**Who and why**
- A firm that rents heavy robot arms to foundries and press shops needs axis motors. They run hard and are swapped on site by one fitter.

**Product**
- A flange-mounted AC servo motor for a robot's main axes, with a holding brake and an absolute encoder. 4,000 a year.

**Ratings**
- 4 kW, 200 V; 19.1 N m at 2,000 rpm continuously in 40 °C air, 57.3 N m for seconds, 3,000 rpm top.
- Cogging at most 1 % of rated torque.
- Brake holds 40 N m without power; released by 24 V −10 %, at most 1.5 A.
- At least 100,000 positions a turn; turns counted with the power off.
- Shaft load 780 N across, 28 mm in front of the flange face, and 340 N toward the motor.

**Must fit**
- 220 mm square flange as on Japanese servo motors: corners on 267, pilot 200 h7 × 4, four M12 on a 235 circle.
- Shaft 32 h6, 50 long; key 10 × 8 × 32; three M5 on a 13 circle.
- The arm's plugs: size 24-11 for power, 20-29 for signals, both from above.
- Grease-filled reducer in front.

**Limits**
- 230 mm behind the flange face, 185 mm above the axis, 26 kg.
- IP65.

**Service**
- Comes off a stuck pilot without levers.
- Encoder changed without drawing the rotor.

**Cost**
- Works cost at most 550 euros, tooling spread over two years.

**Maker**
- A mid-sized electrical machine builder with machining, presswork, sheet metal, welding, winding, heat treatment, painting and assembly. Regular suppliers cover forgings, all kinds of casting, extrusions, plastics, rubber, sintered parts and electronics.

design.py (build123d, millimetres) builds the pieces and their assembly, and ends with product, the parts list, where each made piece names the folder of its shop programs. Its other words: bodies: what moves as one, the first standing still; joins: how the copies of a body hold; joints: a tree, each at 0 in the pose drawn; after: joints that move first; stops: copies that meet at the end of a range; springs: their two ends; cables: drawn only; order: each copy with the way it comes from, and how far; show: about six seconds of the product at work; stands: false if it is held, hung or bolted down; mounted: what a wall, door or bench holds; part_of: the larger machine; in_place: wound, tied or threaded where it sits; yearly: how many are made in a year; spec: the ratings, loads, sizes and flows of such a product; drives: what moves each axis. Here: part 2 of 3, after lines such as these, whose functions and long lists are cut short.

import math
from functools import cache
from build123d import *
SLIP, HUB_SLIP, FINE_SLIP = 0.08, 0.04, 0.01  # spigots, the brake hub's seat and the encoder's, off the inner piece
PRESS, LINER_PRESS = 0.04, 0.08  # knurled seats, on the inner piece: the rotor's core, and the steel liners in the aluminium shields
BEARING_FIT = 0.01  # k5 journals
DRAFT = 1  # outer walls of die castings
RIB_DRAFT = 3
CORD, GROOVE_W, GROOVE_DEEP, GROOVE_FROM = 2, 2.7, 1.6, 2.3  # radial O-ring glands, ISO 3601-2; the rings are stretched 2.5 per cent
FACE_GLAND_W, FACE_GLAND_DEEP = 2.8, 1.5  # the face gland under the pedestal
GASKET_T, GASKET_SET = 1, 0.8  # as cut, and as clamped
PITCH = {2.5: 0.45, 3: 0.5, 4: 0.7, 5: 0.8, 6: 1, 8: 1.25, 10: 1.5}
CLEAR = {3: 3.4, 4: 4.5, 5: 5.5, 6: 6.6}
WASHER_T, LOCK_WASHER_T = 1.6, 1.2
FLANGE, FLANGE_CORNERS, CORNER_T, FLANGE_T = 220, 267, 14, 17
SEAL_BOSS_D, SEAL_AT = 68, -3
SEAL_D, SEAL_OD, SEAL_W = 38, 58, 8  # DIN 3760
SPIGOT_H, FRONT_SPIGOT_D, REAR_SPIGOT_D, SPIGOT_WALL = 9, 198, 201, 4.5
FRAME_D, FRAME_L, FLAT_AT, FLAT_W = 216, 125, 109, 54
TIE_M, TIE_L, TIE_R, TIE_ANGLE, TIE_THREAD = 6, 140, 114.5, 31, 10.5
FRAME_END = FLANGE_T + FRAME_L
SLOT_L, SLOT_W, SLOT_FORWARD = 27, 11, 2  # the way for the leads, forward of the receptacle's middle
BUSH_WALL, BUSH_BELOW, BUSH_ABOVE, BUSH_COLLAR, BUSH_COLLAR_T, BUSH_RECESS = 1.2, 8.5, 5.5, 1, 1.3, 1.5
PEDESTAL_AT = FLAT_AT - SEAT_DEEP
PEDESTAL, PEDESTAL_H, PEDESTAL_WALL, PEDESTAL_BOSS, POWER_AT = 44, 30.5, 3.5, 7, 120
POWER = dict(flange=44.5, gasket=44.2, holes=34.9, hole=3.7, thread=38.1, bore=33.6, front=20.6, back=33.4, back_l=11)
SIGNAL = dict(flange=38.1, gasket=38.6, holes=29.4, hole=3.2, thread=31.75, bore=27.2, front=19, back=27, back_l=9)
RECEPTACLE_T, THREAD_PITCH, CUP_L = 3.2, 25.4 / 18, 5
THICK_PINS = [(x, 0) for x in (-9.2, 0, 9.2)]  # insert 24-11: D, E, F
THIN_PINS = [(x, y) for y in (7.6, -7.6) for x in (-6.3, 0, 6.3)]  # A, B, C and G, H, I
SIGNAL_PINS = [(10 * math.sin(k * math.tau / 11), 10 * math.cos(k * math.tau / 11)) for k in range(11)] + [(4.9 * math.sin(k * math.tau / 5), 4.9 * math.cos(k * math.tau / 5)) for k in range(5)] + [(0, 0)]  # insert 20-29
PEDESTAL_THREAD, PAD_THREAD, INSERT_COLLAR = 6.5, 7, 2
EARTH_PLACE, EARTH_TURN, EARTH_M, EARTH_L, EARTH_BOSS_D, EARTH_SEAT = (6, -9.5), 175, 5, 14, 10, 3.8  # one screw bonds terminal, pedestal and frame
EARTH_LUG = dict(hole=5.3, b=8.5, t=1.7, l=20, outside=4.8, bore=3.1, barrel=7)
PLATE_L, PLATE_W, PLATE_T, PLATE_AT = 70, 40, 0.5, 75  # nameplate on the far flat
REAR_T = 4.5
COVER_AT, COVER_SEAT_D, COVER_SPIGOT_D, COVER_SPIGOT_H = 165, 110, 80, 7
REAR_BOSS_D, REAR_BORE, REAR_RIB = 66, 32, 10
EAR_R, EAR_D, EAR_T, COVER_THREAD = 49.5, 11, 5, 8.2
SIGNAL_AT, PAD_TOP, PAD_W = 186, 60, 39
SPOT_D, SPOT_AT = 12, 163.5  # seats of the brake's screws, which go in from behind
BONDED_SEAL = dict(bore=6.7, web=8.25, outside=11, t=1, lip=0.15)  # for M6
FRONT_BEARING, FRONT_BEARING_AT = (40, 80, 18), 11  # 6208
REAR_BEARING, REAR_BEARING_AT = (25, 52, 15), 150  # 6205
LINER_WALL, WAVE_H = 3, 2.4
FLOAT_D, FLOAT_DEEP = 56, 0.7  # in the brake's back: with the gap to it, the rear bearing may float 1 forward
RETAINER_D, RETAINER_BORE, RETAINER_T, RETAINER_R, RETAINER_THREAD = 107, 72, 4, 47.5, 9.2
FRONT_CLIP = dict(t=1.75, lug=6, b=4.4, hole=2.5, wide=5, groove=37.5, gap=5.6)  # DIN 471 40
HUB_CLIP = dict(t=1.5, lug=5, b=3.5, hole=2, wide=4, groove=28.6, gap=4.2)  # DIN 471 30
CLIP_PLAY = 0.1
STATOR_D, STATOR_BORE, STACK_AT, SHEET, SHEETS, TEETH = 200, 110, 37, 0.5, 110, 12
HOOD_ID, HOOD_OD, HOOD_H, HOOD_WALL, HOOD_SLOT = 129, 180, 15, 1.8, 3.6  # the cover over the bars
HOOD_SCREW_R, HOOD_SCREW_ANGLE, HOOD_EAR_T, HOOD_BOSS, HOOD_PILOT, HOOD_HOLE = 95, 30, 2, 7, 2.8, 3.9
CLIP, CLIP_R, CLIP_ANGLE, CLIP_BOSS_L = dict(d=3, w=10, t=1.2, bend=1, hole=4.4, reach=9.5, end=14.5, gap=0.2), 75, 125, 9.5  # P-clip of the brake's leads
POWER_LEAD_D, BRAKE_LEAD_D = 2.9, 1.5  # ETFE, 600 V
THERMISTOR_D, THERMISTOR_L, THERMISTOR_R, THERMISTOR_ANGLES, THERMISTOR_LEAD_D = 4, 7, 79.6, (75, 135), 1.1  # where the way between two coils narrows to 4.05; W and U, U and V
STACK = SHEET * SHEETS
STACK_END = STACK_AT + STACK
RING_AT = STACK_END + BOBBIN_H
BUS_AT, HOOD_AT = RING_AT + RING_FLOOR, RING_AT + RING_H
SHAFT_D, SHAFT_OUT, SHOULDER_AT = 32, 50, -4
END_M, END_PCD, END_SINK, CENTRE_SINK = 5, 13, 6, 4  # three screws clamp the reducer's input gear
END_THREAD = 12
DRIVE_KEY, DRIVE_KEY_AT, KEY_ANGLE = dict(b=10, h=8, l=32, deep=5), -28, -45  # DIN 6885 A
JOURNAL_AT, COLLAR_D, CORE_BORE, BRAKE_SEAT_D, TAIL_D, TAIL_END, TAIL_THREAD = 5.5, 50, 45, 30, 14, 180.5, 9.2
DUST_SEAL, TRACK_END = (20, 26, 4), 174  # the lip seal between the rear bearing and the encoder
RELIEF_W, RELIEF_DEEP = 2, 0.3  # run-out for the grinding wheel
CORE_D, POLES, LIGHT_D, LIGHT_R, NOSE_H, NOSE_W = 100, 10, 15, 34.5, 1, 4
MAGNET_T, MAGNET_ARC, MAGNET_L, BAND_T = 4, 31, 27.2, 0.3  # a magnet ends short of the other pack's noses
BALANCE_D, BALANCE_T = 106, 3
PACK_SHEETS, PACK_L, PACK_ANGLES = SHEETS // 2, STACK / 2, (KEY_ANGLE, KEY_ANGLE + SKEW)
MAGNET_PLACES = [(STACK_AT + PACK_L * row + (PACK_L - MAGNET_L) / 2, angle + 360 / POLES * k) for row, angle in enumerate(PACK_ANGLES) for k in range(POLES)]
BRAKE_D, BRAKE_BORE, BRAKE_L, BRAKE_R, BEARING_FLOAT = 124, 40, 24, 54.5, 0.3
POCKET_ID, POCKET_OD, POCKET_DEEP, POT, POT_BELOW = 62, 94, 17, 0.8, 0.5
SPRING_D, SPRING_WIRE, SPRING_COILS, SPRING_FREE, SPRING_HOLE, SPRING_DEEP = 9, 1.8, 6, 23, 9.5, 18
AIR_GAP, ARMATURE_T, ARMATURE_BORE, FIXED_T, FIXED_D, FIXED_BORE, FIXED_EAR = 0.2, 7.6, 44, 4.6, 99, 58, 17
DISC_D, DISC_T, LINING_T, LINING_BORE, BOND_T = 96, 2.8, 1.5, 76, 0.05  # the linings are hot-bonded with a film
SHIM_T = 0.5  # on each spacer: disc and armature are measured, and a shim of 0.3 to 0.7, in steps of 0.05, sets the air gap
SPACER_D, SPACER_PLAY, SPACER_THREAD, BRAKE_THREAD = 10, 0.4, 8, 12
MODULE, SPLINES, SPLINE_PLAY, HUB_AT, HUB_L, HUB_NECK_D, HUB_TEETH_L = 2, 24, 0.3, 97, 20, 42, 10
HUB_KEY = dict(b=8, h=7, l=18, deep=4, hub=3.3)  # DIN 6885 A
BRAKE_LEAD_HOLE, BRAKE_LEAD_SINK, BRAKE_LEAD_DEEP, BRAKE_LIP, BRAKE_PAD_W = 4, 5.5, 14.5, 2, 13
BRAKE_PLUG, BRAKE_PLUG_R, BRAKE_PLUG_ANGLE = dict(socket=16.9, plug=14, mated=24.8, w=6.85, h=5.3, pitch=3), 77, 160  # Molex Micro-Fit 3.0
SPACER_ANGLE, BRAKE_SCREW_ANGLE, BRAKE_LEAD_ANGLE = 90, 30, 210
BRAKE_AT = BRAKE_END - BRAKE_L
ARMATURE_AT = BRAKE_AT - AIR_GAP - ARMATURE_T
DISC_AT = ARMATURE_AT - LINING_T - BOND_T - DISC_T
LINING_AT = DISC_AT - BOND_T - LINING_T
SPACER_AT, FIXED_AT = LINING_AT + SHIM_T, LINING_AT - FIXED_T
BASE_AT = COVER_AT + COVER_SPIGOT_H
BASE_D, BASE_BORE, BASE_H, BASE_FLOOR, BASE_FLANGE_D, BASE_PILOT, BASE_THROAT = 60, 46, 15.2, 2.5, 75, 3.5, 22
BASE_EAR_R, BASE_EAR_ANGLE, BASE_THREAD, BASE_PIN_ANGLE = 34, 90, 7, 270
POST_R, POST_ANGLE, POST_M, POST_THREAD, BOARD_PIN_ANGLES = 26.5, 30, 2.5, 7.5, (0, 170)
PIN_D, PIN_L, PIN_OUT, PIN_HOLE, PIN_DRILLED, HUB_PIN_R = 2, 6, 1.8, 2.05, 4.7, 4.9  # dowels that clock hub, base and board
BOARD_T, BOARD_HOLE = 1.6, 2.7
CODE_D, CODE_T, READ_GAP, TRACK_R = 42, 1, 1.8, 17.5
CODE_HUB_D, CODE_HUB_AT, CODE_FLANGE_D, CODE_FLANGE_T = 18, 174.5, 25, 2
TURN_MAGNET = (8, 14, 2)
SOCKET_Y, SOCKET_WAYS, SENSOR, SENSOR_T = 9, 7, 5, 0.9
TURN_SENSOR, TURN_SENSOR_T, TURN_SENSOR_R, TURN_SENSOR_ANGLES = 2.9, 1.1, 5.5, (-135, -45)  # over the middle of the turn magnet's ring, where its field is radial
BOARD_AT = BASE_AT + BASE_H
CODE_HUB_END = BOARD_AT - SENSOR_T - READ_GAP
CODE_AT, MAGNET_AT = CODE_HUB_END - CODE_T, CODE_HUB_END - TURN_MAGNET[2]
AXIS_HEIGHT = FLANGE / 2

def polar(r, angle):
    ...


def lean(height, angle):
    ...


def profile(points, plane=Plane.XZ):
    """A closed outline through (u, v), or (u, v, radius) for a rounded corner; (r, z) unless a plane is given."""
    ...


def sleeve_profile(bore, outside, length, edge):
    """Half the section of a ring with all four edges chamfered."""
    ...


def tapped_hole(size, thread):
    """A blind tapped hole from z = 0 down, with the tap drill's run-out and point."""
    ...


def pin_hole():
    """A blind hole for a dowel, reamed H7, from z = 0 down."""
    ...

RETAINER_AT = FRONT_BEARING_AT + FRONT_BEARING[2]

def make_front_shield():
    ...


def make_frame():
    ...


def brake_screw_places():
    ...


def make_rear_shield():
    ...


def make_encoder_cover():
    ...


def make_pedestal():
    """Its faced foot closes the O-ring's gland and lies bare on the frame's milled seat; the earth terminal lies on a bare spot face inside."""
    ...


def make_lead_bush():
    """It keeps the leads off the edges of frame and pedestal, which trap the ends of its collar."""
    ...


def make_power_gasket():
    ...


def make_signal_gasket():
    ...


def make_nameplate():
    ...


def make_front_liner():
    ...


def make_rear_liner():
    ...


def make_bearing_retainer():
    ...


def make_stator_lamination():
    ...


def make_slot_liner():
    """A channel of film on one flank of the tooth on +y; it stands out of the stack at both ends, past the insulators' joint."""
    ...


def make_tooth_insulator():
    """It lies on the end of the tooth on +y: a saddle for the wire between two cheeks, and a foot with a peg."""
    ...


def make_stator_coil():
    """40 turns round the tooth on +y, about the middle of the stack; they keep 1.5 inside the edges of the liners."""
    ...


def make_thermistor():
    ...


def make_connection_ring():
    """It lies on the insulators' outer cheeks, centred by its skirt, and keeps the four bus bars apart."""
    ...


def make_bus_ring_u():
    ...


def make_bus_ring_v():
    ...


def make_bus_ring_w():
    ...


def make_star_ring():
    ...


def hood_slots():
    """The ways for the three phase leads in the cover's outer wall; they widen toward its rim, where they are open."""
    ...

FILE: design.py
def make_bus_cover():
    """It shuts in all bare copper, screens the brake's disc from the leads, and carries their clip and their socket."""
    inner, outer, ceiling, draft = HOOD_ID / 2, HOOD_OD / 2, HOOD_H - HOOD_WALL, lean(HOOD_H, DRAFT)
    with BuildPart() as hood:
        revolve(profile([
            (inner, 0), (inner + HOOD_WALL, 0), (inner + HOOD_WALL + draft, ceiling, 0.8), (outer - HOOD_WALL - draft, ceiling, 0.8), (outer - HOOD_WALL, 0),
            (outer, 0), (outer - draft, HOOD_H, 2.5), (inner + draft, HOOD_H, 2.5)]), Axis.Z)
        with BuildSketch():
            with PolarLocations(HOOD_SCREW_R - 4, 3, HOOD_SCREW_ANGLE):
                SlotCenterToCenter(8, HOOD_BOSS + 1)
            Circle(outer - HOOD_WALL / 2, mode=Mode.SUBTRACT)
        extrude(amount=HOOD_EAR_T, taper=RIB_DRAFT)
        with PolarLocations(HOOD_SCREW_R, 3, HOOD_SCREW_ANGLE):
            Hole(HOOD_HOLE / 2)
        add(hood_slots(), mode=Mode.SUBTRACT)
        with Locations((*polar(CLIP_R, CLIP_ANGLE), HOOD_H)):
            Cone(HOOD_BOSS / 2 - 0.2, HOOD_BOSS / 2, CLIP_BOSS_L, align=(Align.CENTER, Align.CENTER, Align.MAX))
            Cone(HOOD_PILOT / 2 - 0.08, HOOD_PILOT / 2 + 0.02, CLIP_BOSS_L - HOOD_WALL, align=(Align.CENTER, Align.CENTER, Align.MAX), mode=Mode.SUBTRACT)
        # two ribs that cradle the socket
        with BuildSketch(Plane.XY.offset(HOOD_H)), PolarLocations(BRAKE_PLUG_R, 1, BRAKE_PLUG_ANGLE), GridLocations(BRAKE_PLUG["w"] + 1.4, 0, 2, 1):
            Rectangle(1.2, BRAKE_PLUG["mated"] / 2, align=(Align.CENTER, Align.MAX))
        extrude(amount=2.5, taper=DRAFT)
    return hood.part


# ================================================================ Rotor

COLLAR_END, TAIL_AT = STACK_AT - BALANCE_T, REAR_BEARING_AT + REAR_BEARING[2] + 1
HUB_END, HUB_KEY_AT = HUB_AT + HUB_L, HUB_AT + HUB_L / 2
SHAFT_END_D, FRONT_JOURNAL, HUB_JOURNAL, REAR_JOURNAL = SHAFT_D - 0.01, FRONT_BEARING[0] + BEARING_FIT, BRAKE_SEAT_D - HUB_SLIP, REAR_BEARING[0] + BEARING_FIT
TAIL_JOURNAL = TAIL_D - FINE_SLIP


def shaft_profile(stock=0):
    """The turned outline as (r, z) from the drive end; stock is left on the seven faces that are ground."""
    end, seal, front, hub, rear, track, tail = (d / 2 + stock for d in (SHAFT_END_D, SEAL_D, FRONT_JOURNAL, HUB_JOURNAL, REAR_JOURNAL, DUST_SEAL[0], TAIL_JOURNAL))
    collar, core = COLLAR_D / 2, (CORE_BORE + PRESS) / 2
    return [
        (end - stock - 1, -SHAFT_OUT), (end, 1 + stock - SHAFT_OUT), (end, SHOULDER_AT), (seal - stock - 0.6, SHOULDER_AT), (seal, SHOULDER_AT + 2.7 * (0.6 + stock)), (seal, JOURNAL_AT),
        (front - stock - 0.4, JOURNAL_AT), (front, JOURNAL_AT + 2 * (0.4 + stock)), (front, RETAINER_AT), (collar - 0.5, RETAINER_AT), (collar, RETAINER_AT + 0.5), (collar, COLLAR_END),
        (core, COLLAR_END), (core, HUB_AT - 2), (core - 0.6, HUB_AT), (hub, HUB_AT), (hub, REAR_BEARING_AT - 0.5 - stock), (hub - stock - 0.5, REAR_BEARING_AT),
        (rear, REAR_BEARING_AT), (rear, TAIL_AT - 2 * (0.4 + stock)), (rear - stock - 0.4, TAIL_AT), (track, TAIL_AT), (track, TRACK_END - 2.7 * (0.6 + stock)),
        (track - stock - 0.6, TRACK_END), (tail, TRACK_END), (tail, TAIL_END - 0.3 - stock), (tail - stock - 0.3, TAIL_END)]


# floor diameter, front wall, width: circlip grooves to DIN 471, then the reliefs at the ground shoulders
SHAFT_GROOVES = [
    (FRONT_CLIP["groove"], FRONT_BEARING_AT - FRONT_CLIP["t"] - CLIP_PLAY, FRONT_CLIP["t"] + CLIP_PLAY), (HUB_CLIP["groove"], HUB_END, HUB_CLIP["t"] + CLIP_PLAY),
    (SHAFT_D - 2 * RELIEF_DEEP, SHOULDER_AT - RELIEF_W, RELIEF_W), (FRONT_BEARING[0] - 2 * RELIEF_DEEP, RETAINER_AT - RELIEF_W, RELIEF_W),
    (BRAKE_SEAT_D - 2 * RELIEF_DEEP, HUB_AT, RELIEF_W), (REAR_BEARING[0] - 2 * RELIEF_DEEP, REAR_BEARING_AT, RELIEF_W),
    (DUST_SEAL[0] - 2 * RELIEF_DEEP, TAIL_AT, RELIEF_W), (TAIL_D - 2 * RELIEF_DEEP, TRACK_END, RELIEF_W)]
KEYWAYS = [(DRIVE_KEY, DRIVE_KEY_AT, SHAFT_D), (HUB_KEY, HUB_KEY_AT - 0.5, BRAKE_SEAT_D)]
TAIL_SINK = 5.5


def key_place(key, at, diameter):
    return Plane((diameter / 2 - key["deep"], 0, at), x_dir=(0, 0, 1), z_dir=(1, 0, 0))


def end_screw_places():
    """The keyway lies between two of them."""
    return [polar(END_PCD / 2, 60 + 120 * k) for k in range(3)]


def make_shaft():
    with BuildPart() as shaft:
        revolve(profile([(0, -SHAFT_OUT), *shaft_profile(), (0, TAIL_END)]), Axis.Z)
        for floor, at, width in SHAFT_GROOVES:
            revolve(profile([(floor / 2, at), (COLLAR_D, at), (COLLAR_D, at + width), (floor / 2, at + width)]), Axis.Z, mode=Mode.SUBTRACT)
        for key, at, diameter in KEYWAYS:
            with BuildSketch(key_place(key, at, diameter)):
                SlotOverall(key["l"], key["b"])
            extrude(amount=key["h"], mode=Mode.SUBTRACT)
        # centre holes of 60 degrees; the one in the tail is tapped, DIN 332 D
        for place, sink in ((Pos(0, 0, -SHAFT_OUT) * Rot(180, 0, 0), CENTRE_SINK), (Pos(0, 0, TAIL_END), TAIL_SINK)):
            with Locations(place):
                Cone(0, sink / 2, lean(sink / 2, 60), align=(Align.CENTER, Align.CENTER, Align.MAX), mode=Mode.SUBTRACT)
        with Locations((0, 0, TAIL_END)):
            add(tapped_hole(4, TAIL_THREAD), mode=Mode.SUBTRACT)
        with Locations((HUB_PIN_R, 0, TAIL_END)):
            add(pin_hole(), mode=Mode.SUBTRACT)
        with Locations([(x, y, -SHAFT_OUT) for x, y in end_screw_places()]), Locations(Rot(180, 0, 0)):
            add(tapped_hole(END_M, END_THREAD), mode=Mode.SUBTRACT)
            Cone(0, END_SINK / 2, END_SINK / 2, align=(Align.CENTER, Align.CENTER, Align.MAX), mode=Mode.SUBTRACT)
    return shaft.part


def make_rotor_lamination():
    with BuildPart() as lamination:
        with BuildSketch():
            Circle(CORE_D / 2)
            with PolarLocations(CORE_D / 2, POLES, 180 / POLES):
                Rectangle(2 * NOSE_H, NOSE_W)  # the magnets lie between these noses
            Circle(CORE_BORE / 2, mode=Mode.SUBTRACT)
            with PolarLocations(LIGHT_R, POLES):
                Circle(LIGHT_D / 2, mode=Mode.SUBTRACT)
        extrude(amount=SHEET)
    return lamination.part


def balance_plate_outline(bore):
    with BuildSketch() as plate:
        Circle(BALANCE_D / 2)
        Circle(bore / 2, mode=Mode.SUBTRACT)
        with PolarLocations(LIGHT_R, POLES):
            Circle(LIGHT_D / 2, mode=Mode.SUBTRACT)
    return plate.sketch


BALANCE_BORE = [(CORE_BORE / 2 + 0.4, 0), (CORE_BORE / 2, 0.4), (CORE_BORE / 2, BALANCE_T)]


def make_balance_plate():
    with BuildPart() as plate:
        extrude(balance_plate_outline(CORE_BORE), amount=BALANCE_T)
        revolve(profile([(0, 0), *BALANCE_BORE, (0, BALANCE_T)]), Axis.Z, mode=Mode.SUBTRACT)
    return plate.part


def make_rotor_magnet():
    inner, outer = CORE_D / 2 + 0.05, CORE_D / 2 + MAGNET_T
    with BuildPart() as magnet:
        revolve(profile([(inner, 0), (outer, 0), (outer, MAGNET_L), (inner, MAGNET_L)], Plane.XZ.rotated((0, 0, -MAGNET_ARC / 2))), Axis.Z, MAGNET_ARC)
    return magnet.part


def tube(bore, outside, length):
    with BuildPart() as ring:
        with BuildSketch():
            Circle(outside / 2)
            Circle(bore / 2, mode=Mode.SUBTRACT)
        extrude(amount=length)
    return ring.part


def make_rotor_band():
    return tube(CORE_D + 2 * MAGNET_T, CORE_D + 2 * (MAGNET_T + BAND_T), STACK)


# ================================================================ Brake

BRAKE_BODY_D = BRAKE_D - SLIP


def make_brake_body():
    """z = 0 is the pole face."""
    with BuildPart() as body:
        revolve(profile(sleeve_profile(BRAKE_BORE, BRAKE_BODY_D, BRAKE_L, 0.5)), Axis.Z)
        add(tube(POCKET_ID, POCKET_OD, POCKET_DEEP), mode=Mode.SUBTRACT)
        with Locations((0, 0, BRAKE_L)):
            Hole(FLOAT_D / 2, FLOAT_DEEP)
            with Locations(brake_screw_places()):
                add(tapped_hole(6, BRAKE_THREAD), mode=Mode.SUBTRACT)
        with Locations(Rot(180, 0, 0)):
            with PolarLocations(BRAKE_R, 6):
                Cylinder(SPRING_HOLE / 2, SPRING_DEEP, align=(Align.CENTER, Align.CENTER, Align.MAX), mode=Mode.SUBTRACT)
            with PolarLocations(BRAKE_R, 3, -SPACER_ANGLE):
                add(tapped_hole(5, SPACER_THREAD), mode=Mode.SUBTRACT)
        with Locations(Plane((*polar(BRAKE_BODY_D / 2, BRAKE_LEAD_ANGLE), BRAKE_LEAD_DEEP), z_dir=(*polar(1, BRAKE_LEAD_ANGLE), 0))):
            CounterSinkHole(BRAKE_LEAD_HOLE / 2, BRAKE_LEAD_SINK / 2, (BRAKE_D - POCKET_OD) / 2 + 1, counter_sink_angle=90)
    return body.part


def make_brake_coil():
    """750 turns of 0.45 wire, taped: 20 ohms, 29 W at 24 V."""
    return tube(POCKET_ID + 2 * POT, POCKET_OD - 2 * POT, POCKET_DEEP - POT_BELOW - 2 * POT)


def make_brake_potting():
    with BuildPart() as resin:
        add(tube(POCKET_ID, POCKET_OD, POCKET_DEEP - POT_BELOW))
        with Locations((0, 0, 2 * POT)):
            add(make_brake_coil(), mode=Mode.SUBTRACT)
    return resin.part


def make_brake_spring():
    return tube(SPRING_D - 2 * SPRING_WIRE, SPRING_D, SPRING_DEEP + AIR_GAP)


def armature_outline():
    with BuildSketch() as plate:
        Circle(BRAKE_D / 2)
        Circle(ARMATURE_BORE / 2, mode=Mode.SUBTRACT)
        with PolarLocations(BRAKE_R + 6, 3, SPACER_ANGLE):
            SlotCenterToCenter(12, SPACER_D + SPACER_PLAY, mode=Mode.SUBTRACT)
        fillet(plate.vertices().filter_by(lambda v: math.hypot(v.X, v.Y) > BRAKE_D / 2 - 0.01 and abs(v.Y) > 1), 1)
    return plate.sketch


def make_armature():
    with BuildPart() as armature:
        extrude(armature_outline(), amount=ARMATURE_T)
    return armature.part


def fixed_plate_outline():
    with BuildSketch() as plate:
        Circle(FIXED_D / 2)
        with PolarLocations(BRAKE_R - 6, 3, SPACER_ANGLE):
            SlotCenterToCenter(12, FIXED_EAR)
        fillet(plate.vertices().filter_by(lambda v: abs(math.hypot(v.X, v.Y) - FIXED_D / 2) < 0.01 and abs(v.Y) > 1), 3)
        Circle(FIXED_BORE / 2, mode=Mode.SUBTRACT)
    return plate.sketch


def make_fixed_plate():
    with BuildPart() as plate:
        extrude(fixed_plate_outline(), amount=FIXED_T)
        with Locations(Rot(180, 0, 0)), PolarLocations(BRAKE_R, 3, -SPACER_ANGLE):
            CounterSinkHole(CLEAR[5] / 2, 5.6, FIXED_T, counter_sink_angle=90)
    return plate.part


def make_brake_spacer():
    with BuildPart() as spacer:
        revolve(profile(spacer_profile()), Axis.Z)
    return spacer.part


def spacer_profile():
    r, length = SPACER_D / 2, BRAKE_AT - SPACER_AT
    return [(CLEAR[5] / 2, 0), (r - 0.3, 0), (r, 0.3), (r, length - 0.3), (r - 0.3, length), (CLEAR[5] / 2, length)]


def spline_outline(root, tip, thickness):
    """Involute teeth of 20 degrees between two radii; thickness is taken on the pitch circle. One tooth lies on +x."""
    pitch = MODULE * SPLINES / 2
    base = pitch * math.cos(math.radians(20))
    involute = lambda r: math.tan(a := math.acos(min(base / r, 1))) - a
    half = lambda r: math.degrees(thickness / 2 / pitch + involute(pitch) - involute(r))
    start = max(base, root)
    with BuildSketch() as wheel:
        with BuildLine():
            for k in range(SPLINES):
                middle = 360 / SPLINES * k
                for side in (-1, 1):
                    ThreePointArc(*[polar(r, middle + side * half(r)) for r in (start, (start + tip) / 2, tip)])
                    if root < base:
                        Line(polar(root, middle + side * half(root)), polar(base, middle + side * half(base)))
                ThreePointArc(polar(tip, middle - half(tip)), polar(tip, middle), polar(tip, middle + half(tip)))
                ThreePointArc(polar(root, middle + half(root)), polar(root, middle + 180 / SPLINES), polar(root, middle + 360 / SPLINES - half(root)))
        make_face()
    return wheel.sketch


HUB_TIP_D = MODULE * (SPLINES + 2)
HUB_PROFILE = [
    (BRAKE_SEAT_D / 2 + 0.5, 0), (HUB_NECK_D / 2 - 0.5, 0), (HUB_NECK_D / 2, 0.5), (HUB_NECK_D / 2, HUB_L - HUB_TEETH_L), (HUB_TIP_D / 2, HUB_L - HUB_TEETH_L),
    (HUB_TIP_D / 2, HUB_L - 0.8), (HUB_TIP_D / 2 - 0.8, HUB_L), (BRAKE_SEAT_D / 2 + 0.3, HUB_L), (BRAKE_SEAT_D / 2, HUB_L - 0.3), (BRAKE_SEAT_D / 2, 0.5)]


def make_brake_hub():
    with BuildPart() as hub:
        extrude(spline_outline(MODULE * (SPLINES / 2 - 1.25), HUB_TIP_D / 2 + 0.1, MODULE * math.pi / 2), amount=HUB_L, dir=(0, 0, 1))
        revolve(profile(HUB_PROFILE), Axis.Z, mode=Mode.INTERSECT)
        with BuildSketch():
            Rectangle(BRAKE_SEAT_D / 2 + HUB_KEY["hub"], HUB_KEY["b"], align=(Align.MIN, Align.CENTER))
        extrude(amount=HUB_L, mode=Mode.SUBTRACT)
    return hub.part


def disc_outline():
    with BuildSketch() as disc:
        Circle(DISC_D / 2)
        add(spline_outline(MODULE * (SPLINES / 2 - 0.7), HUB_TIP_D / 2 + 0.4, MODULE * math.pi / 2 + SPLINE_PLAY), mode=Mode.SUBTRACT)
    return disc.sketch


def make_brake_disc():
    with BuildPart() as disc:
        extrude(disc_outline(), amount=DISC_T, dir=(0, 0, 1))
    return disc.part


def make_brake_lining():
    return tube(LINING_BORE, DISC_D, LINING_T)


# ================================================================ Encoder


BASE_PILOT_R, DUST_SEAL_AT = (REAR_BORE - 2 * FINE_SLIP) / 2, BASE_AT - BASE_PILOT
BASE_FRONT = [(BASE_PILOT_R - 0.3, -BASE_PILOT), (BASE_PILOT_R, 0.5 - BASE_PILOT), (BASE_PILOT_R, 0), (BASE_FLANGE_D / 2, 0)]
BASE_SEAL_SEAT = [(DUST_SEAL[1] / 2 + 0.3, -BASE_PILOT), (DUST_SEAL[1] / 2, 0.7 - BASE_PILOT), (DUST_SEAL[1] / 2, DUST_SEAL[2] - BASE_PILOT), (BASE_THROAT / 2, DUST_SEAL[2] - BASE_PILOT)]
BASE_OUTSIDE = [(BASE_D / 2 - 0.3, BASE_H), (BASE_D / 2, BASE_H - 0.3), (BASE_D / 2, BASE_FLOOR), (BASE_FLANGE_D / 2, BASE_FLOOR)]
BASE_ROOM = [(BASE_BORE / 2 + 0.3, BASE_H), (BASE_BORE / 2, BASE_H - 0.3), (BASE_BORE / 2, BASE_FLOOR), (BASE_THROAT / 2, BASE_FLOOR)]


def make_encoder_base():
    """A metal cup, piloted and doweled on the rear shield: the lip seal shuts its floor and the board its mouth, so that the disc runs in a closed room."""
    with BuildPart() as base:
        revolve(profile([*BASE_FRONT, *BASE_OUTSIDE[::-1], *BASE_ROOM, *BASE_SEAL_SEAT[::-1]]), Axis.Z)
        with PolarLocations(BASE_EAR_R, 3, BASE_EAR_ANGLE):
            Hole(CLEAR[3] / 2)
        with Locations(polar(BASE_EAR_R, BASE_PIN_ANGLE)):
            Hole(PIN_HOLE / 2)
        with Locations((0, 0, BASE_H)):
            with PolarLocations(POST_R, 3, POST_ANGLE):
                add(tapped_hole(POST_M, POST_THREAD), mode=Mode.SUBTRACT)
            with Locations([polar(POST_R, angle) for angle in BOARD_PIN_ANGLES]):
                add(pin_hole(), mode=Mode.SUBTRACT)
    return base.part


CODE_HUB_L, CODE_SEAT, CODE_SOCKET, CODE_CUP = (z - CODE_HUB_AT for z in (CODE_HUB_END, CODE_AT, TAIL_END, MAGNET_AT))
CODE_HUB_OUTSIDE = [
    (CODE_HUB_D / 2 - 0.3, 0), (CODE_HUB_D / 2, 0.3), (CODE_HUB_D / 2, CODE_SEAT - CODE_FLANGE_T), (CODE_FLANGE_D / 2, CODE_SEAT - CODE_FLANGE_T), (CODE_FLANGE_D / 2, CODE_SEAT),
    (CODE_HUB_D / 2 - 0.02, CODE_SEAT), (CODE_HUB_D / 2 - 0.02, CODE_HUB_L - 0.3), (CODE_HUB_D / 2 - 0.3, CODE_HUB_L)]
CODE_HUB_CUP = [(TURN_MAGNET[1] / 2 + 0.03, CODE_HUB_L), (TURN_MAGNET[1] / 2 + 0.03, CODE_CUP), (CLEAR[4] / 2, CODE_CUP)]
CODE_HUB_BORE = [(TAIL_D / 2 + 0.3, 0), (TAIL_D / 2, 0.3), (TAIL_D / 2, CODE_SOCKET)]


def make_encoder_hub():
    """Centred on the shaft's ground tail, and clocked by a dowel."""
    with BuildPart() as hub:
        revolve(profile([*CODE_HUB_OUTSIDE, *CODE_HUB_CUP, (CLEAR[4] / 2, CODE_SOCKET), *CODE_HUB_BORE[::-1]]), Axis.Z)
        with Locations((HUB_PIN_R, 0)):
            Hole(PIN_HOLE / 2)
    return hub.part


def make_encoder_board():
    with BuildPart() as board:
        with BuildSketch():
            Circle(BASE_D / 2)
            with PolarLocations(POST_R, 3, POST_ANGLE):
                Circle(BOARD_HOLE / 2, mode=Mode.SUBTRACT)
            with Locations([polar(POST_R, angle) for angle in BOARD_PIN_ANGLES]):
                Circle(PIN_HOLE / 2, mode=Mode.SUBTRACT)
        extrude(amount=BOARD_T)
    return board.part


def make_code_disc():
    return tube(CODE_HUB_D, CODE_D, CODE_T)


def make_turn_magnet():
    return tube(*TURN_MAGNET)


def tile(side, thickness):
    with BuildPart() as chip:
        Box(side, side, thickness, align=(Align.CENTER, Align.CENTER, Align.MAX))
    return chip.part


def make_board_socket():
    """JST PH, seven ways, top entry, with the slot that keys the plug."""
    with BuildPart() as socket:
        Box(2 * SOCKET_WAYS + 1.9, 4.5, 6, align=(Align.CENTER, Align.CENTER, Align.MIN))
        with Locations((0, 0, 1.5)):
            Box(2 * SOCKET_WAYS + 0.9, 3.5, 6, align=(Align.CENTER, Align.CENTER, Align.MIN), mode=Mode.SUBTRACT)
        with Locations((0, 2, 2)):
            Box(2 * SOCKET_WAYS - 3, 1, 6, align=(Align.CENTER, Align.CENTER, Align.MIN), mode=Mode.SUBTRACT)
    return socket.part


def make_lead_plug():
    with BuildPart() as plug:
        Box(2 * SOCKET_WAYS + 0.85, 3.54, 6.5, align=(Align.CENTER, Align.CENTER, Align.MIN))  # held by friction, 0.04 tight
        with Locations((0, 1.9, 0.6)):
            Box(2 * SOCKET_WAYS - 3.2, 0.7, 5.9, align=(Align.CENTER, Align.CENTER, Align.MIN))
        with Locations((0, 0, 6.5)), GridLocations(2, 0, SOCKET_WAYS, 1):
            Cylinder(0.65, 2, align=(Align.CENTER, Align.CENTER, Align.MAX), mode=Mode.SUBTRACT)
    return plug.part


# ================================================================ Standard parts


def make_receptacle_shell(size):
    """z = 0 is the flange's underside."""
    r, top = size["thread"] / 2, RECEPTACLE_T + size["front"]
    crests = [top - 3 - THREAD_PITCH * k for k in range(int((size["front"] - 5) / THREAD_PITCH))]
    thread = [p for z in crests for p in ((r, z), (r, z - 0.2), (r - 0.7, z - 0.1 - THREAD_PITCH / 2))]
    with BuildPart() as shell:
        with BuildSketch():
            RectangleRounded(size["flange"], size["flange"], 2.5)
            with GridLocations(size["holes"], size["holes"], 2, 2):
                Circle(size["hole"] / 2, mode=Mode.SUBTRACT)
        extrude(amount=RECEPTACLE_T)
        revolve(profile([(0, -size["back_l"]), (0, top), (r - 1.1, top), (r - 0.7, top - 0.4), (r - 0.7, top - 2.4), *thread, (r - 0.7, 0), (size["back"] / 2, 0), (size["back"] / 2, -size["back_l"])]), Axis.Z)
        Hole(size["back"] / 2 - 1.5)
        Cylinder(size["back"] / 2 - 0.7, INSERT_COLLAR, align=(Align.CENTER, Align.CENTER, Align.MIN), mode=Mode.SUBTRACT)
        with Locations((0, 0, RECEPTACLE_T)):
            Cylinder(size["bore"] / 2, size["front"], align=(Align.CENTER, Align.CENTER, Align.MIN), mode=Mode.SUBTRACT)
        with Locations((0, size["bore"] / 2 - 0.3, RECEPTACLE_T)):
            Box(1.6, 1.6, size["front"] - 1, align=(Align.CENTER, Align.CENTER, Align.MIN))  # the key
    return shell.part


def make_receptacle_insert(size, *contacts):
    with BuildPart() as insert:
        with BuildSketch(Plane.XY.offset(-size["back_l"])):
            Circle(size["back"] / 2 - 1.5)
        extrude(amount=size["back_l"] + RECEPTACLE_T)
        Cylinder(size["back"] / 2 - 0.7, INSERT_COLLAR, align=(Align.CENTER, Align.CENTER, Align.MIN))
        for diameter, places in contacts:
            with Locations(places):
                Hole(diameter / 2)
    return insert.part


def make_contact(size, diameter):
    """A pin with a solder cup behind the insert."""
    r, tip, back = diameter / 2, RECEPTACLE_T + size["front"] - 4, -size["back_l"]
    with BuildPart() as pin:
        revolve(profile([(0, tip), (r, tip, 0.9 * r), (r, back), (r + 0.5, back), (r + 0.5, back - CUP_L), (r + 0.1, back - CUP_L), (r + 0.1, back - 1), (0, back - 1)]), Axis.Z)
    return pin.part


def make_inner_ring(bearing):
    bore, outside, width = bearing
    with BuildPart() as ring:
        revolve(profile(sleeve_profile(bore, bore + 0.32 * (outside - bore), width, 0.3)), Axis.Z)
    return ring.part


def make_outer_ring(bearing):
    """With its balls, cage and shields."""
    bore, outside, width = bearing
    with BuildPart() as ring:
        revolve(profile(sleeve_profile(bore + 0.32 * (outside - bore) + 0.4, outside, width, 0.3)), Axis.Z)
    return ring.part


def make_oil_seal():
    """z = 0 is the closed side; the lip and its garter spring face the gear's grease."""
    r, h, w = SEAL_D / 2, (SEAL_OD - SEAL_D) / 2, SEAL_W
    ring = [(0.93, 0), (1, 0.1), (1, 0.9), (0.93, 1), (0.76, 1), (0.72, 0.95), (0.72, 0.28)]
    lip = [(0.3, 0.28), (0.25, 0.42), (0.3, 0.56), (0.3, 0.76), (0.36, 0.8), (0.36, 0.88), (0.3, 0.95), (0.23, 0.95), (0, 0.72), (0.205, 0.28), (0.22, 0)]
    with BuildPart() as seal:
        revolve(profile([(r + a * h, b * w) for a, b in ring] + [(r + a * w, b * w) for a, b in lip]), Axis.Z)
    return seal.part


def make_garter_spring():
    with BuildPart() as spring:
        with Locations((0, 0, 0.66 * SEAL_W)):
            Torus(SEAL_D / 2 + 0.39 * SEAL_W, 0.09 * SEAL_W)
    return spring.part


def make_dust_seal():
    """z = 0 is the open side; the springless lip faces the bearing."""
    r, outside, w = DUST_SEAL[0] / 2, DUST_SEAL[1] / 2, DUST_SEAL[2]
    with BuildPart() as seal:
        revolve(profile([
            (outside - 0.9, 0), (outside, 0), (outside, w - 0.5), (outside - 0.3, w), (r + 0.7, w), (r + 0.7, w - 1), (r, 1.4), (r + 0.5, 1), (r + 1.3, w - 1), (outside - 0.9, w - 1)]), Axis.Z)
    return seal.part


def make_bonded_seal_ring(bore, web, outside, t, lip):
    return tube(web, outside, t)


def make_bonded_seal_lip(bore, web, outside, t, lip):
    r, w = bore / 2, web / 2 - 0.01
    half = [(r, 0.3 * t), (r + (w - r) / 4, -lip), (r + (w - r) / 2, -lip), (w, 0)]
    with BuildPart() as rubber:
        revolve(profile(half + [(x, t - z) for x, z in half[::-1]]), Axis.Z)
    return rubber.part


def make_o_ring(bore):
    with BuildPart() as ring:
        Torus((bore + CORD) / 2, CORD / 2)
    return ring.part


def make_dowel():
    r = PIN_D / 2
    with BuildPart() as pin:
        revolve(profile([(0, 0), (r - 0.2, 0), (r, 0.2), (r, PIN_L - 0.2), (r - 0.2, PIN_L), (0, PIN_L)]), Axis.Z)
    return pin.part


def make_lead_clip(d, w, t, bend, hole, reach, end, gap):
    """It lies on z = 0; the leads run along y above x = 0, and the screw is at +x."""
    loop, knee = (d + t) / 2, bend + t / 2
    middle, upper = loop + t / 2, 1.5 * t + gap
    fall = math.degrees(math.asin((middle - upper - knee) / (loop + knee)))
    foot = polar(loop + knee, fall)[0]
    with BuildPart() as clip:
        with BuildLine(Plane.XZ) as path:
            Line((end, t / 2), (0, t / 2))
            CenterArc((0, middle), loop, -90, -270 - fall)
            CenterArc((foot, upper + knee), knee, 180 - fall, 90 + fall)
            Line((foot, upper), (end, upper))
        with BuildSketch(Plane((end, 0, t / 2), x_dir=(0, 1, 0), z_dir=(-1, 0, 0))):
            Rectangle(w, t)
        sweep(path=path.line)
        with Locations((reach, 0)):
            Hole(hole / 2)
        fillet(clip.edges().filter_by(Axis.Z).group_by(Axis.X)[-1], 0.4 * w)
    return clip.part


def make_circlip(t, lug, b, hole, wide, groove, gap):
    inner, across = groove / 2, gap / 2 + wide / 2
    with BuildPart() as ring:
        with BuildSketch() as flat:
            with Locations((0, 0.2 * b)):
                Circle(inner + 0.8 * b)
            with Locations((-across, -0.6 * inner), (across, -0.6 * inner)):
                Rectangle(wide, inner + lug, align=(Align.CENTER, Align.MAX))
            Circle(inner + lug, mode=Mode.INTERSECT)
            Circle(inner, mode=Mode.SUBTRACT)
            Rectangle(gap, inner + 2 * lug, align=(Align.CENTER, Align.MAX), mode=Mode.SUBTRACT)
            fillet(flat.vertices(), 0.15 * b)
            down = math.sqrt((inner + lug - hole) ** 2 - across**2)
            with Locations((-across, -down), (across, -down)):
                Circle(hole / 2, mode=Mode.SUBTRACT)
        extrude(amount=t)
    return ring.part


def make_wave_washer():
    wave, turns = (WAVE_H - 0.6) / 2, [math.radians(10 * i) for i in range(36)]
    inner, outer = (Edge.make_spline([(r * math.cos(a), r * math.sin(a), wave + wave * math.cos(3 * a)) for a in turns], periodic=True) for r in (43.5 / 2, 51.6 / 2))
    with BuildPart() as washer:
        extrude(Face.make_surface_from_curves(inner, outer), amount=0.6, dir=(0, 0, 1))
    return washer.part


def make_key(size):
    with BuildPart() as key:
        with BuildSketch():
            SlotOverall(size["l"], size["b"])
        extrude(amount=size["h"])
        chamfer(key.faces().sort_by(Axis.Z)[0].edges() + key.faces().sort_by(Axis.Z)[-1].edges(), 0.3)
    return key.part


def make_earth_terminal(hole, b, t, l, outside, bore, barrel):
    with BuildPart() as lug:
        with BuildSketch():
            Circle(b / 2)
            with Locations((b / 4, 0)):
                Rectangle(b / 2 + 0.2, b)
            Circle(hole / 2, mode=Mode.SUBTRACT)
        extrude(amount=t)
        with BuildSketch(Plane.YZ.offset(b / 2)), Locations((0, t / 2)):
            RectangleRounded(b, t, 0.2 * t)
        with BuildSketch(Plane.YZ.offset(l - b / 2 - barrel)), Locations((0, outside / 2)):
            RectangleRounded(outside, outside, outside / 2 - 0.02)
        loft()
        with BuildSketch(Plane.YZ.offset(l - b / 2 - barrel)), Locations((0, outside / 2)):
            Circle(outside / 2 - 0.02)
            Circle(bore / 2, mode=Mode.SUBTRACT)
        extrude(amount=barrel)
    return lug.part


def make_lock_washer():
    """Pressed flat."""
    with BuildPart() as washer:
        add(tube(5.1, 9.2, LOCK_WASHER_T))
        Box(9.2, 0.5, LOCK_WASHER_T, align=(Align.MIN, Align.CENTER, Align.MIN), mode=Mode.SUBTRACT)
    return washer.part


def make_brake_socket(socket, plug, mated, w, h, pitch):
    """It lies on z = 0 with its mouth toward +x, and has the barb for the plug's latch; x = 0 is the middle of the mated pair."""
    mouth = socket - mated / 2
    with BuildPart() as housing:
        with Locations((mouth, 0, 0)):
            Box(socket, w, h, align=(Align.MAX, Align.CENTER, Align.MIN))
        with Locations((mouth, 0, h / 2)), GridLocations(0, pitch, 1, 2):
            Box(socket + plug - mated + 0.2, 2.6, 2.6, align=(Align.MAX, Align.CENTER, Align.CENTER), mode=Mode.SUBTRACT)
        extrude(profile([(mouth - 0.8, h), (mouth - 3, h + 0.8), (mouth - 3, h)]), amount=0.9, both=True)
    return housing.part


def make_brake_plug(socket, plug, mated, w, h, pitch):
    mouth, end = socket - mated / 2, mated / 2
    latch = [(mouth + 2.5, h), (mouth + 4, h), (mouth + 4, h + 1), (end, h + 1.4), (end, h + 2.2), (mouth - 5.5, h + 1.8), (mouth - 5.5, h + 1), (mouth - 4, h + 0.1), (mouth - 3.1, h + 0.1), (mouth - 3.1, h + 1), (mouth + 2.5, h + 1)]
    with BuildPart() as housing:
        with Locations((end, 0, 0.3)):
            Box(end - mouth, w, h - 0.3, align=(Align.MAX, Align.CENTER, Align.MIN))
        with Locations((end, 0, h / 2)), GridLocations(0, pitch, 1, 2):
            Box(plug, 2.5, 2.5, align=(Align.MAX, Align.CENTER, Align.CENTER))
        extrude(profile(latch), amount=1.7, both=True)
    return housing.part


def shank(size, length):
    tip = 0.6 * PITCH[size]
    return [(0, -length), (size / 2 - tip, -length), (size / 2, tip - length)]


def make_cap_screw(size, length):
    head, key = {4: (7, 3), 6: (10, 5)}[size]
    with BuildPart() as screw:
        revolve(profile([*shank(size, length), (size / 2, 0), (head / 2, 0), (head / 2, 0.9 * size), (head / 2 - 0.09 * size, size), (0, size)]), Axis.Z)
        with BuildSketch(Plane.XY.offset(size)):
            RegularPolygon(key / 2, 6, major_radius=False)
        extrude(amount=-0.55 * size, mode=Mode.SUBTRACT)
    return screw.part


def make_button_screw(size, length):
    head, high = 1.9 * size, 0.55 * size
    with BuildPart() as screw:
        revolve(profile([*shank(size, length), (size / 2, 0), (head / 2, 0), (head / 2, 0.15 * high), (0.4 * head, 0.65 * high), (0.2 * head, high), (0, high)]), Axis.Z)
        with BuildSketch(Plane.XY.offset(high)):
            RegularPolygon(1.25, 6, major_radius=False)
        extrude(amount=-0.6 * high, mode=Mode.SUBTRACT)
    return screw.part


def make_countersunk_screw(size, length):
    head, key = 2.24 * size, {4: 2.5, 5: 3}[size]
    with BuildPart() as screw:
        revolve(profile([*shank(size, length), (size / 2, (size - head) / 2), (head / 2, 0), (0, 0)]), Axis.Z)
        with BuildSketch():
            RegularPolygon(key / 2, 6, major_radius=False)
        extrude(amount=-0.44 * size, mode=Mode.SUBTRACT)
    return screw.part

def make_pan_screw(size, length):
    head, high = {2.5: (5, 2.1), 3: (5.6, 2.4), 3.5: (6.6, 2.9), 5: (9.5, 3.7)}[size]
    tip = shank(size, length) if size in PITCH else [(0, -length), (0.1 * size, -length), (size / 2, 0.8 * size - length)]
    with BuildPart() as screw:
        revolve(profile([*tip, (size / 2, 0), (head / 2, 0), (head / 2, high, 0.55 * high), (0, high)]), Axis.Z)
        with BuildSketch(Plane.XY.offset(high)):
            Rectangle(0.55 * head, 0.13 * head)
            Rectangle(0.13 * head, 0.55 * head)
        extrude(amount=-0.6 * high, mode=Mode.SUBTRACT)
    return screw.part


# ================================================================ Assembly

MOTOR = Location(Plane((0, 0, AXIS_HEIGHT), x_dir=(0, 1, 0), z_dir=(1, 0, 0)))
FLIP = Rot(180, 0, 0)
POWER_SEAT = PEDESTAL_AT + PEDESTAL_H + GASKET_SET
SIGNAL_SEAT = PAD_TOP + GASKET_SET
GASKET_SUNK = (GASKET_T + GASKET_SET) / 2
GLAND = GROOVE_FROM + GROOVE_W / 2
HOOD_TOP = HOOD_AT + HOOD_H


def at(z, angle=0, r=0):
    """A place z behind the flange face, r from the axis."""
    return MOTOR * Rot(0, 0, angle) * Pos(r, 0, z)


def on_top(z, height):
    """A place above the axis, with z up and y toward the flange."""
    return MOTOR * Location(Plane((0, height, z), x_dir=(1, 0, 0), z_dir=(0, 1, 0)))


def corners(size):
    return [Pos(x * size["holes"] / 2, y * size["holes"] / 2, RECEPTACLE_T) for x in (-1, 1) for y in (-1, 1)]


if __name__ == "__main__":
    stator_sheet, rotor_sheet, insulator, liner, coil = make_stator_lamination(), make_rotor_lamination(), make_tooth_insulator(), make_slot_liner(), make_stator_coil()
    magnet, balance_plate, lining, spring, spacer = make_rotor_magnet(), make_balance_plate(), make_brake_lining(), make_brake_spring(), make_brake_spacer()
    tie_bolt, washer, brake_screw, cover_screw = make_cap_screw(TIE_M, TIE_L), tube(6.4, 12, WASHER_T), make_cap_screw(6, 25), make_cap_screw(4, 12)
    retainer_screw, plate_screw, shim, dowel = make_countersunk_screw(4, 12), make_countersunk_screw(5, 25), tube(5.06, SPACER_D, SHIM_T), make_dowel()
    seal_ring, seal_lip, hood_screw = make_bonded_seal_ring(**BONDED_SEAL), make_bonded_seal_lip(**BONDED_SEAL), make_pan_screw(3.5, 9.5)
    long_screw, signal_screw, base_screw, board_screw = make_pan_screw(3, 40), make_pan_screw(3, 10), make_pan_screw(3, 8), make_pan_screw(POST_M, 8)
    thick_pin, thin_pin, signal_pin = make_contact(POWER, 3.6), make_contact(POWER, 2.4), make_contact(SIGNAL, 1.6)
    teeth = [360 / TEETH * k for k in range(TEETH)]
    power, signal, turned = on_top(POWER_AT, POWER_SEAT), on_top(SIGNAL_AT, SIGNAL_SEAT), Rot(0, 180, 0)
    brake_plug, clip = at(HOOD_TOP, BRAKE_PLUG_ANGLE, BRAKE_PLUG_R) * Rot(0, 0, 90), at(HOOD_TOP, CLIP_ANGLE, CLIP_R)
    earth = on_top(POWER_AT, PEDESTAL_AT + EARTH_SEAT) * Pos(*EARTH_PLACE)
    dowels = [(TAIL_END, KEY_ANGLE, HUB_PIN_R), (BASE_AT, BASE_PIN_ANGLE, BASE_EAR_R), *((BOARD_AT, angle, POST_R) for angle in BOARD_PIN_ANGLES)]
    assembly = Compound(children=[
        at(0) * make_front_shield(),  # Front shield-1
        at(FLANGE_T) * make_frame(),  # Frame-1
        at(FRAME_END) * make_rear_shield(),  # Rear shield-1
        at(COVER_AT) * make_encoder_cover(),  # Encoder cover-1
        *[at(FRAME_END + REAR_T, TIE_ANGLE + 90 * k, TIE_R) * washer for k in range(4)],  # Tie washer
        *[at(FRAME_END + REAR_T + WASHER_T, TIE_ANGLE + 90 * k, TIE_R) * tie_bolt for k in range(4)],  # Tie bolt
        *[at(COVER_AT + EAR_T, 45 + 90 * k, EAR_R) * cover_screw for k in range(4)],  # Cover screw
        at(FLANGE_T + GLAND) * make_o_ring(FRONT_SPIGOT_D - 2 * GROOVE_DEEP),  # Front O-ring-1
        at(FRAME_END - GLAND) * make_o_ring(REAR_SPIGOT_D - 2 * GROOVE_DEEP),  # Rear O-ring-1
        at(COVER_AT + GLAND) * make_o_ring(COVER_SPIGOT_D - 2 * GROOVE_DEEP),  # Cover O-ring-1
        MOTOR * Location(Plane((FLAT_AT, 0, PLATE_AT), x_dir=(0, 0, 1), z_dir=(1, 0, 0))) * make_nameplate(),  # Nameplate-1
        on_top(POWER_AT, PEDESTAL_AT - BUSH_RECESS) * make_lead_bush(),  # Lead bush-1
        on_top(POWER_AT, PEDESTAL_AT - FACE_GLAND_DEEP / 2) * make_o_ring(32),  # Pedestal O-ring-1
        on_top(POWER_AT, PEDESTAL_AT) * make_pedestal(),  # Pedestal-1
        earth * Rot(0, 0, EARTH_TURN) * make_earth_terminal(**EARTH_LUG),  # Earth terminal-1
        earth * Pos(0, 0, EARTH_LUG["t"]) * make_lock_washer(),  # Earth washer-1
        earth * Pos(0, 0, EARTH_LUG["t"] + LOCK_WASHER_T) * make_pan_screw(EARTH_M, EARTH_L),  # Earth screw-1
        on_top(POWER_AT, POWER_SEAT - GASKET_SUNK) * make_power_gasket(),  # Power gasket-1
        power * make_receptacle_shell(POWER),  # Power receptacle-1
        power * make_receptacle_insert(POWER, (3.6, THICK_PINS), (2.4, THIN_PINS)),  # Power insert-1
        *[power * Pos(x, y) * thick_pin for x, y in THICK_PINS],  # Phase pin
        *[power * Pos(x, y) * thin_pin for x, y in THIN_PINS],  # Power pin
        *[power * place * long_screw for place in corners(POWER)],  # Pedestal screw
        on_top(SIGNAL_AT, SIGNAL_SEAT - GASKET_SUNK) * make_signal_gasket(),  # Signal gasket-1
        signal * make_receptacle_shell(SIGNAL),  # Signal receptacle-1
        signal * make_receptacle_insert(SIGNAL, (1.6, SIGNAL_PINS)),  # Signal insert-1
        *[signal * Pos(x, y) * signal_pin for x, y in SIGNAL_PINS],  # Signal pin
        *[signal * place * signal_screw for place in corners(SIGNAL)],  # Signal screw
        at(SEAL_AT + SEAL_W) * FLIP * make_oil_seal(),  # Oil seal-1
        at(SEAL_AT + SEAL_W) * FLIP * make_garter_spring(),  # Garter spring-1
        at(FRONT_BEARING_AT) * make_front_liner(),  # Front liner-1
        at(FRONT_BEARING_AT) * make_outer_ring(FRONT_BEARING),  # Front bearing outer-1
        at(FRONT_BEARING_AT) * make_inner_ring(FRONT_BEARING),  # Front bearing inner-1
        at(RETAINER_AT) * make_bearing_retainer(),  # Bearing retainer-1
        *[at(RETAINER_AT + RETAINER_T, 90 * k, RETAINER_R) * retainer_screw for k in range(4)],  # Retainer screw
        at(REAR_BEARING_AT) * make_rear_liner(),  # Rear liner-1
        at(REAR_BEARING_AT) * make_outer_ring(REAR_BEARING),  # Rear bearing outer-1
        at(REAR_BEARING_AT) * make_inner_ring(REAR_BEARING),  # Rear bearing inner-1
        at(REAR_BEARING_AT + REAR_BEARING[2]) * make_wave_washer(),  # Wave washer-1
        *[at(STACK_AT + SHEET * k) * stator_sheet for k in range(SHEETS)],  # Stator lamination
        *[place * liner for angle in teeth for place in (at(STACK_AT, angle), at(STACK_END, angle) * turned)],  # Slot liner
        *[place * insulator for angle in teeth for place in (at(STACK_AT, angle) * turned, at(STACK_END, angle))],  # Tooth insulator
        *[at(STACK_AT + STACK / 2, angle) * coil for angle in teeth],  # Stator coil
        *[at(STACK_END + 1 - THERMISTOR_L, angle, THERMISTOR_R) * make_thermistor() for angle in THERMISTOR_ANGLES],  # Thermistor
        at(RING_AT) * make_connection_ring(),  # Connection ring-1
        at(BUS_AT) * make_bus_ring_u(),  # Bus ring U-1
        at(BUS_AT) * make_bus_ring_v(),  # Bus ring V-1
        at(BUS_AT) * make_bus_ring_w(),  # Bus ring W-1
        at(BUS_AT) * make_star_ring(),  # Star ring-1
        at(HOOD_AT) * make_bus_cover(),  # Bus cover-1
        *[at(HOOD_AT + HOOD_EAR_T, HOOD_SCREW_ANGLE + 120 * k, HOOD_SCREW_R) * hood_screw for k in range(3)],  # Bus cover screw
        clip * Rot(0, 0, 180) * Pos(-CLIP["reach"], 0) * make_lead_clip(**CLIP),  # Lead clip-1
        clip * Pos(0, 0, 2 * CLIP["t"] + CLIP["gap"]) * hood_screw,  # Clip screw-1
        at(0, KEY_ANGLE) * make_shaft(),  # Shaft-1
        at(0, KEY_ANGLE) * Location(key_place(*KEYWAYS[0])) * make_key(DRIVE_KEY),  # Drive key-1
        at(0, KEY_ANGLE) * Location(key_place(*KEYWAYS[1])) * make_key(HUB_KEY),  # Hub key-1
        at(FRONT_BEARING_AT - FRONT_CLIP["t"]) * make_circlip(**FRONT_CLIP),  # Bearing circlip-1
        at(HUB_END) * make_circlip(**HUB_CLIP),  # Hub circlip-1
        *[at(z, angle) * balance_plate for z, angle in zip((COLLAR_END, STACK_END), PACK_ANGLES)],  # Balance plate
        *[at(STACK_AT + SHEET * k, PACK_ANGLES[k // PACK_SHEETS]) * rotor_sheet for k in range(SHEETS)],  # Rotor lamination
        *[at(z, angle) * magnet for z, angle in MAGNET_PLACES],  # Rotor magnet
        at(STACK_AT) * make_rotor_band(),  # Rotor band-1
        at(HUB_AT, KEY_ANGLE) * make_brake_hub(),  # Brake hub-1
        at(DISC_AT, KEY_ANGLE) * make_brake_disc(),  # Brake disc-1
        *[at(z) * lining for z in (LINING_AT, ARMATURE_AT - LINING_T)],  # Brake lining
        at(BRAKE_AT) * make_brake_body(),  # Brake body-1
        at(BRAKE_AT + POT_BELOW + 2 * POT) * make_brake_coil(),  # Brake coil-1
        at(BRAKE_AT + POT_BELOW) * make_brake_potting(),  # Brake potting-1
        *[at(BRAKE_AT - AIR_GAP, 60 * k, BRAKE_R) * spring for k in range(6)],  # Brake spring
        at(ARMATURE_AT) * make_armature(),  # Armature-1
        *[at(SPACER_AT, SPACER_ANGLE + 120 * k, BRAKE_R) * spacer for k in range(3)],  # Brake spacer
        *[at(LINING_AT, SPACER_ANGLE + 120 * k, BRAKE_R) * shim for k in range(3)],  # Brake shim
        at(FIXED_AT) * make_fixed_plate(),  # Fixed plate-1
        *[at(FIXED_AT, SPACER_ANGLE + 120 * k, BRAKE_R) * FLIP * plate_screw for k in range(3)],  # Plate screw
        *[at(SPOT_AT, BRAKE_SCREW_ANGLE + 120 * k, BRAKE_R) * seal_ring for k in range(3)],  # Bonded seal ring
        *[at(SPOT_AT, BRAKE_SCREW_ANGLE + 120 * k, BRAKE_R) * seal_lip for k in range(3)],  # Bonded seal lip
        *[at(SPOT_AT + BONDED_SEAL["t"], BRAKE_SCREW_ANGLE + 120 * k, BRAKE_R) * brake_screw for k in range(3)],  # Brake screw
        brake_plug * make_brake_socket(**BRAKE_PLUG),  # Brake socket-1
        brake_plug * make_brake_plug(**BRAKE_PLUG),  # Brake plug-1
        at(BASE_AT) * make_encoder_base(),  # Encoder base-1
        at(DUST_SEAL_AT) * make_dust_seal(),  # Encoder seal-1
        *[at(BASE_AT + BASE_FLOOR, BASE_EAR_ANGLE + 120 * k, BASE_EAR_R) * base_screw for k in range(3)],  # Base screw
        *[at(z + PIN_OUT - PIN_L, angle, r) * dowel for z, angle, r in dowels],  # Encoder dowel
        at(CODE_HUB_AT, KEY_ANGLE) * make_encoder_hub(),  # Encoder hub-1
        at(CODE_AT) * make_code_disc(),  # Code disc-1
        at(MAGNET_AT) * make_turn_magnet(),  # Turn magnet-1
        at(MAGNET_AT) * make_button_screw(4, 10),  # Hub screw-1
        at(BOARD_AT) * make_encoder_board(),  # Encoder board-1
        *[at(BOARD_AT + BOARD_T, POST_ANGLE + 120 * k, POST_R) * board_screw for k in range(3)],  # Board screw
        at(BOARD_AT, -90, TRACK_R) * tile(SENSOR, SENSOR_T),  # Photodiode array-1
        *[at(BOARD_AT, angle, TURN_SENSOR_R) * tile(TURN_SENSOR, TURN_SENSOR_T) for angle in TURN_SENSOR_ANGLES],  # Turn sensor
        at(BOARD_AT + BOARD_T) * Pos(0, SOCKET_Y) * make_board_socket(),  # Board socket-1
        at(BOARD_AT + BOARD_T + 1.5) * Pos(0, SOCKET_Y) * make_lead_plug(),  # Lead plug-1
    ])


# ================================================================ Product

FRONT, REAR, UP = [-1, 0, 0], [1, 0, 0], [0, 0, 1]


def point(x, y, z):
    """From the pieces' axes (z along the shaft, y up) to the product's."""
    return [round(z, 2), round(x, 2), round(y + AXIS_HEIGHT, 2)]


def lead(diameter, colour, *stations):
    return {"d": diameter, "finish": colour, "through": [["stator", point(*place), [way[2], way[0], way[1]]] for place, way in stations]}


def round_axis(angle, r, z, way, forward=0):
    """A lead's station on its way round the axis, anticlockwise (1) or clockwise (-1), and falling toward the flange."""
    return (*polar(r, angle), z), (*(round(way * v, 3) for v in polar(1, angle + 90)), -forward)


def in_line(angle, r, z, along, way=1):
    """A lead's station on the tangent to the circle r at that angle."""
    (x, y), (u, v) = polar(r, angle), polar(1, angle + 90)
    return (x + along * u, y + along * v, z), (round(way * u, 3), round(way * v, 3), 0)


def at_brake_plug(along, side, way=1):
    """A lead's station in line with one of the brake plug's two ways."""
    return in_line(BRAKE_PLUG_ANGLE, BRAKE_PLUG_R + side * BRAKE_PLUG["pitch"] / 2, HOOD_TOP + BRAKE_PLUG["h"] / 2, along, way)


def in_pedestal(x, forward, height, way):
    """A lead's station in the pedestal; way is (across, forward, up)."""
    return (x, height, POWER_AT - forward), (way[0], way[2], -way[1])


def brake_feed(side, pin):
    """From a power pin down through the bush, round the bus cover and through the clip to the socket."""
    half, down, end = side * BRAKE_LEAD_D / 2, (0, 0, -1), -BRAKE_PLUG["mated"] / 2
    x, forward = -4.5 - half, SLOT_FORWARD + 2.5
    clip = (CLIP_ANGLE, CLIP_R + CLIP["reach"] + half, HOOD_TOP + CLIP["t"] + CLIP["d"] / 2)
    return lead(
        BRAKE_LEAD_D, "blue rubber", in_pedestal(*pin, CUPS_AT, down), *(in_pedestal(x, forward, PEDESTAL_AT - BUSH_RECESS + h, down) for h in (BUSH_ABOVE, 1 - BUSH_BELOW)),
        round_axis(97, 93.5 + 1.2 * half, POWER_AT - forward, 1), round_axis(106, 93.5 + 1.2 * half, POWER_AT + 2, 1, -0.8), round_axis(114, 90 + 1.2 * half, clip[2], 1),
        in_line(*clip, -CLIP["w"] / 2), in_line(*clip, CLIP["w"] / 2), at_brake_plug(end - 2, side), at_brake_plug(end + 1, side))


def brake_tail(side):
    """From the brake's coil to its plug, with slack to draw the plug."""
    out, end = (*(round(v, 3) for v in polar(1, BRAKE_LEAD_ANGLE)), 0), BRAKE_PLUG["mated"] / 2
    hole = [(in_line(BRAKE_LEAD_ANGLE, r, LEADS_AT, 0.85 * side)[0], out) for r in (POCKET_OD / 2 - 1.5, BRAKE_D / 2 + 2)]
    return lead(BRAKE_LEAD_D, "blue rubber", *hole, round_axis(BRAKE_LEAD_ANGLE - 16, 84 + side, LEADS_AT - 3, -1, 0.4), at_brake_plug(end + 2, side, -1), at_brake_plug(end - 1, side, -1))


def thermistor_end(angle, side, z, way=1):
    """A lead's way in between two coils to the thermistor there, or out again (-1)."""
    u, v = polar(way, angle)
    mouth, end = (in_line(angle, r, h, 0.7 * side)[0] for r, h in ((89, z), (THERMISTOR_R, STACK_END)))
    return [(mouth, (round(-u, 3), round(-v, 3), 0)), (end, (0, 0, -way))][::way]


def thermistor_feed(side, pin, angle, *way_round):
    """From a power pin down through the bush, forward past the connection ring, and in between two coils."""
    x, forward, down = 4.6 + 0.8 * side, SLOT_FORWARD + 2.5, (0, 0, -1)
    return lead(
        THERMISTOR_LEAD_D, "orange rubber", in_pedestal(*pin, CUPS_AT, down), in_pedestal(x, -1.5, PEDESTAL_AT + 12, (0, 0.8, -0.6)),
        *(in_pedestal(x, forward, PEDESTAL_AT - BUSH_RECESS + h, down) for h in (BUSH_ABOVE, 1 - BUSH_BELOW)),
        in_pedestal(x, 9, 95.5, (0, 1, 0)), *way_round, *thermistor_end(angle, -side, STACK_END + 6.5))


def thermistor_link():
    """From one thermistor to the other, inside the two feeds."""
    first, second = THERMISTOR_ANGLES
    z = STACK_END + 4.5
    return lead(
        THERMISTOR_LEAD_D, "orange rubber", *thermistor_end(first, 1, z, -1), *(round_axis(angle, 92.5, z, 1) for angle in (first + 8, (first + second) / 2, second - 8)),
        *thermistor_end(second, -1, z))
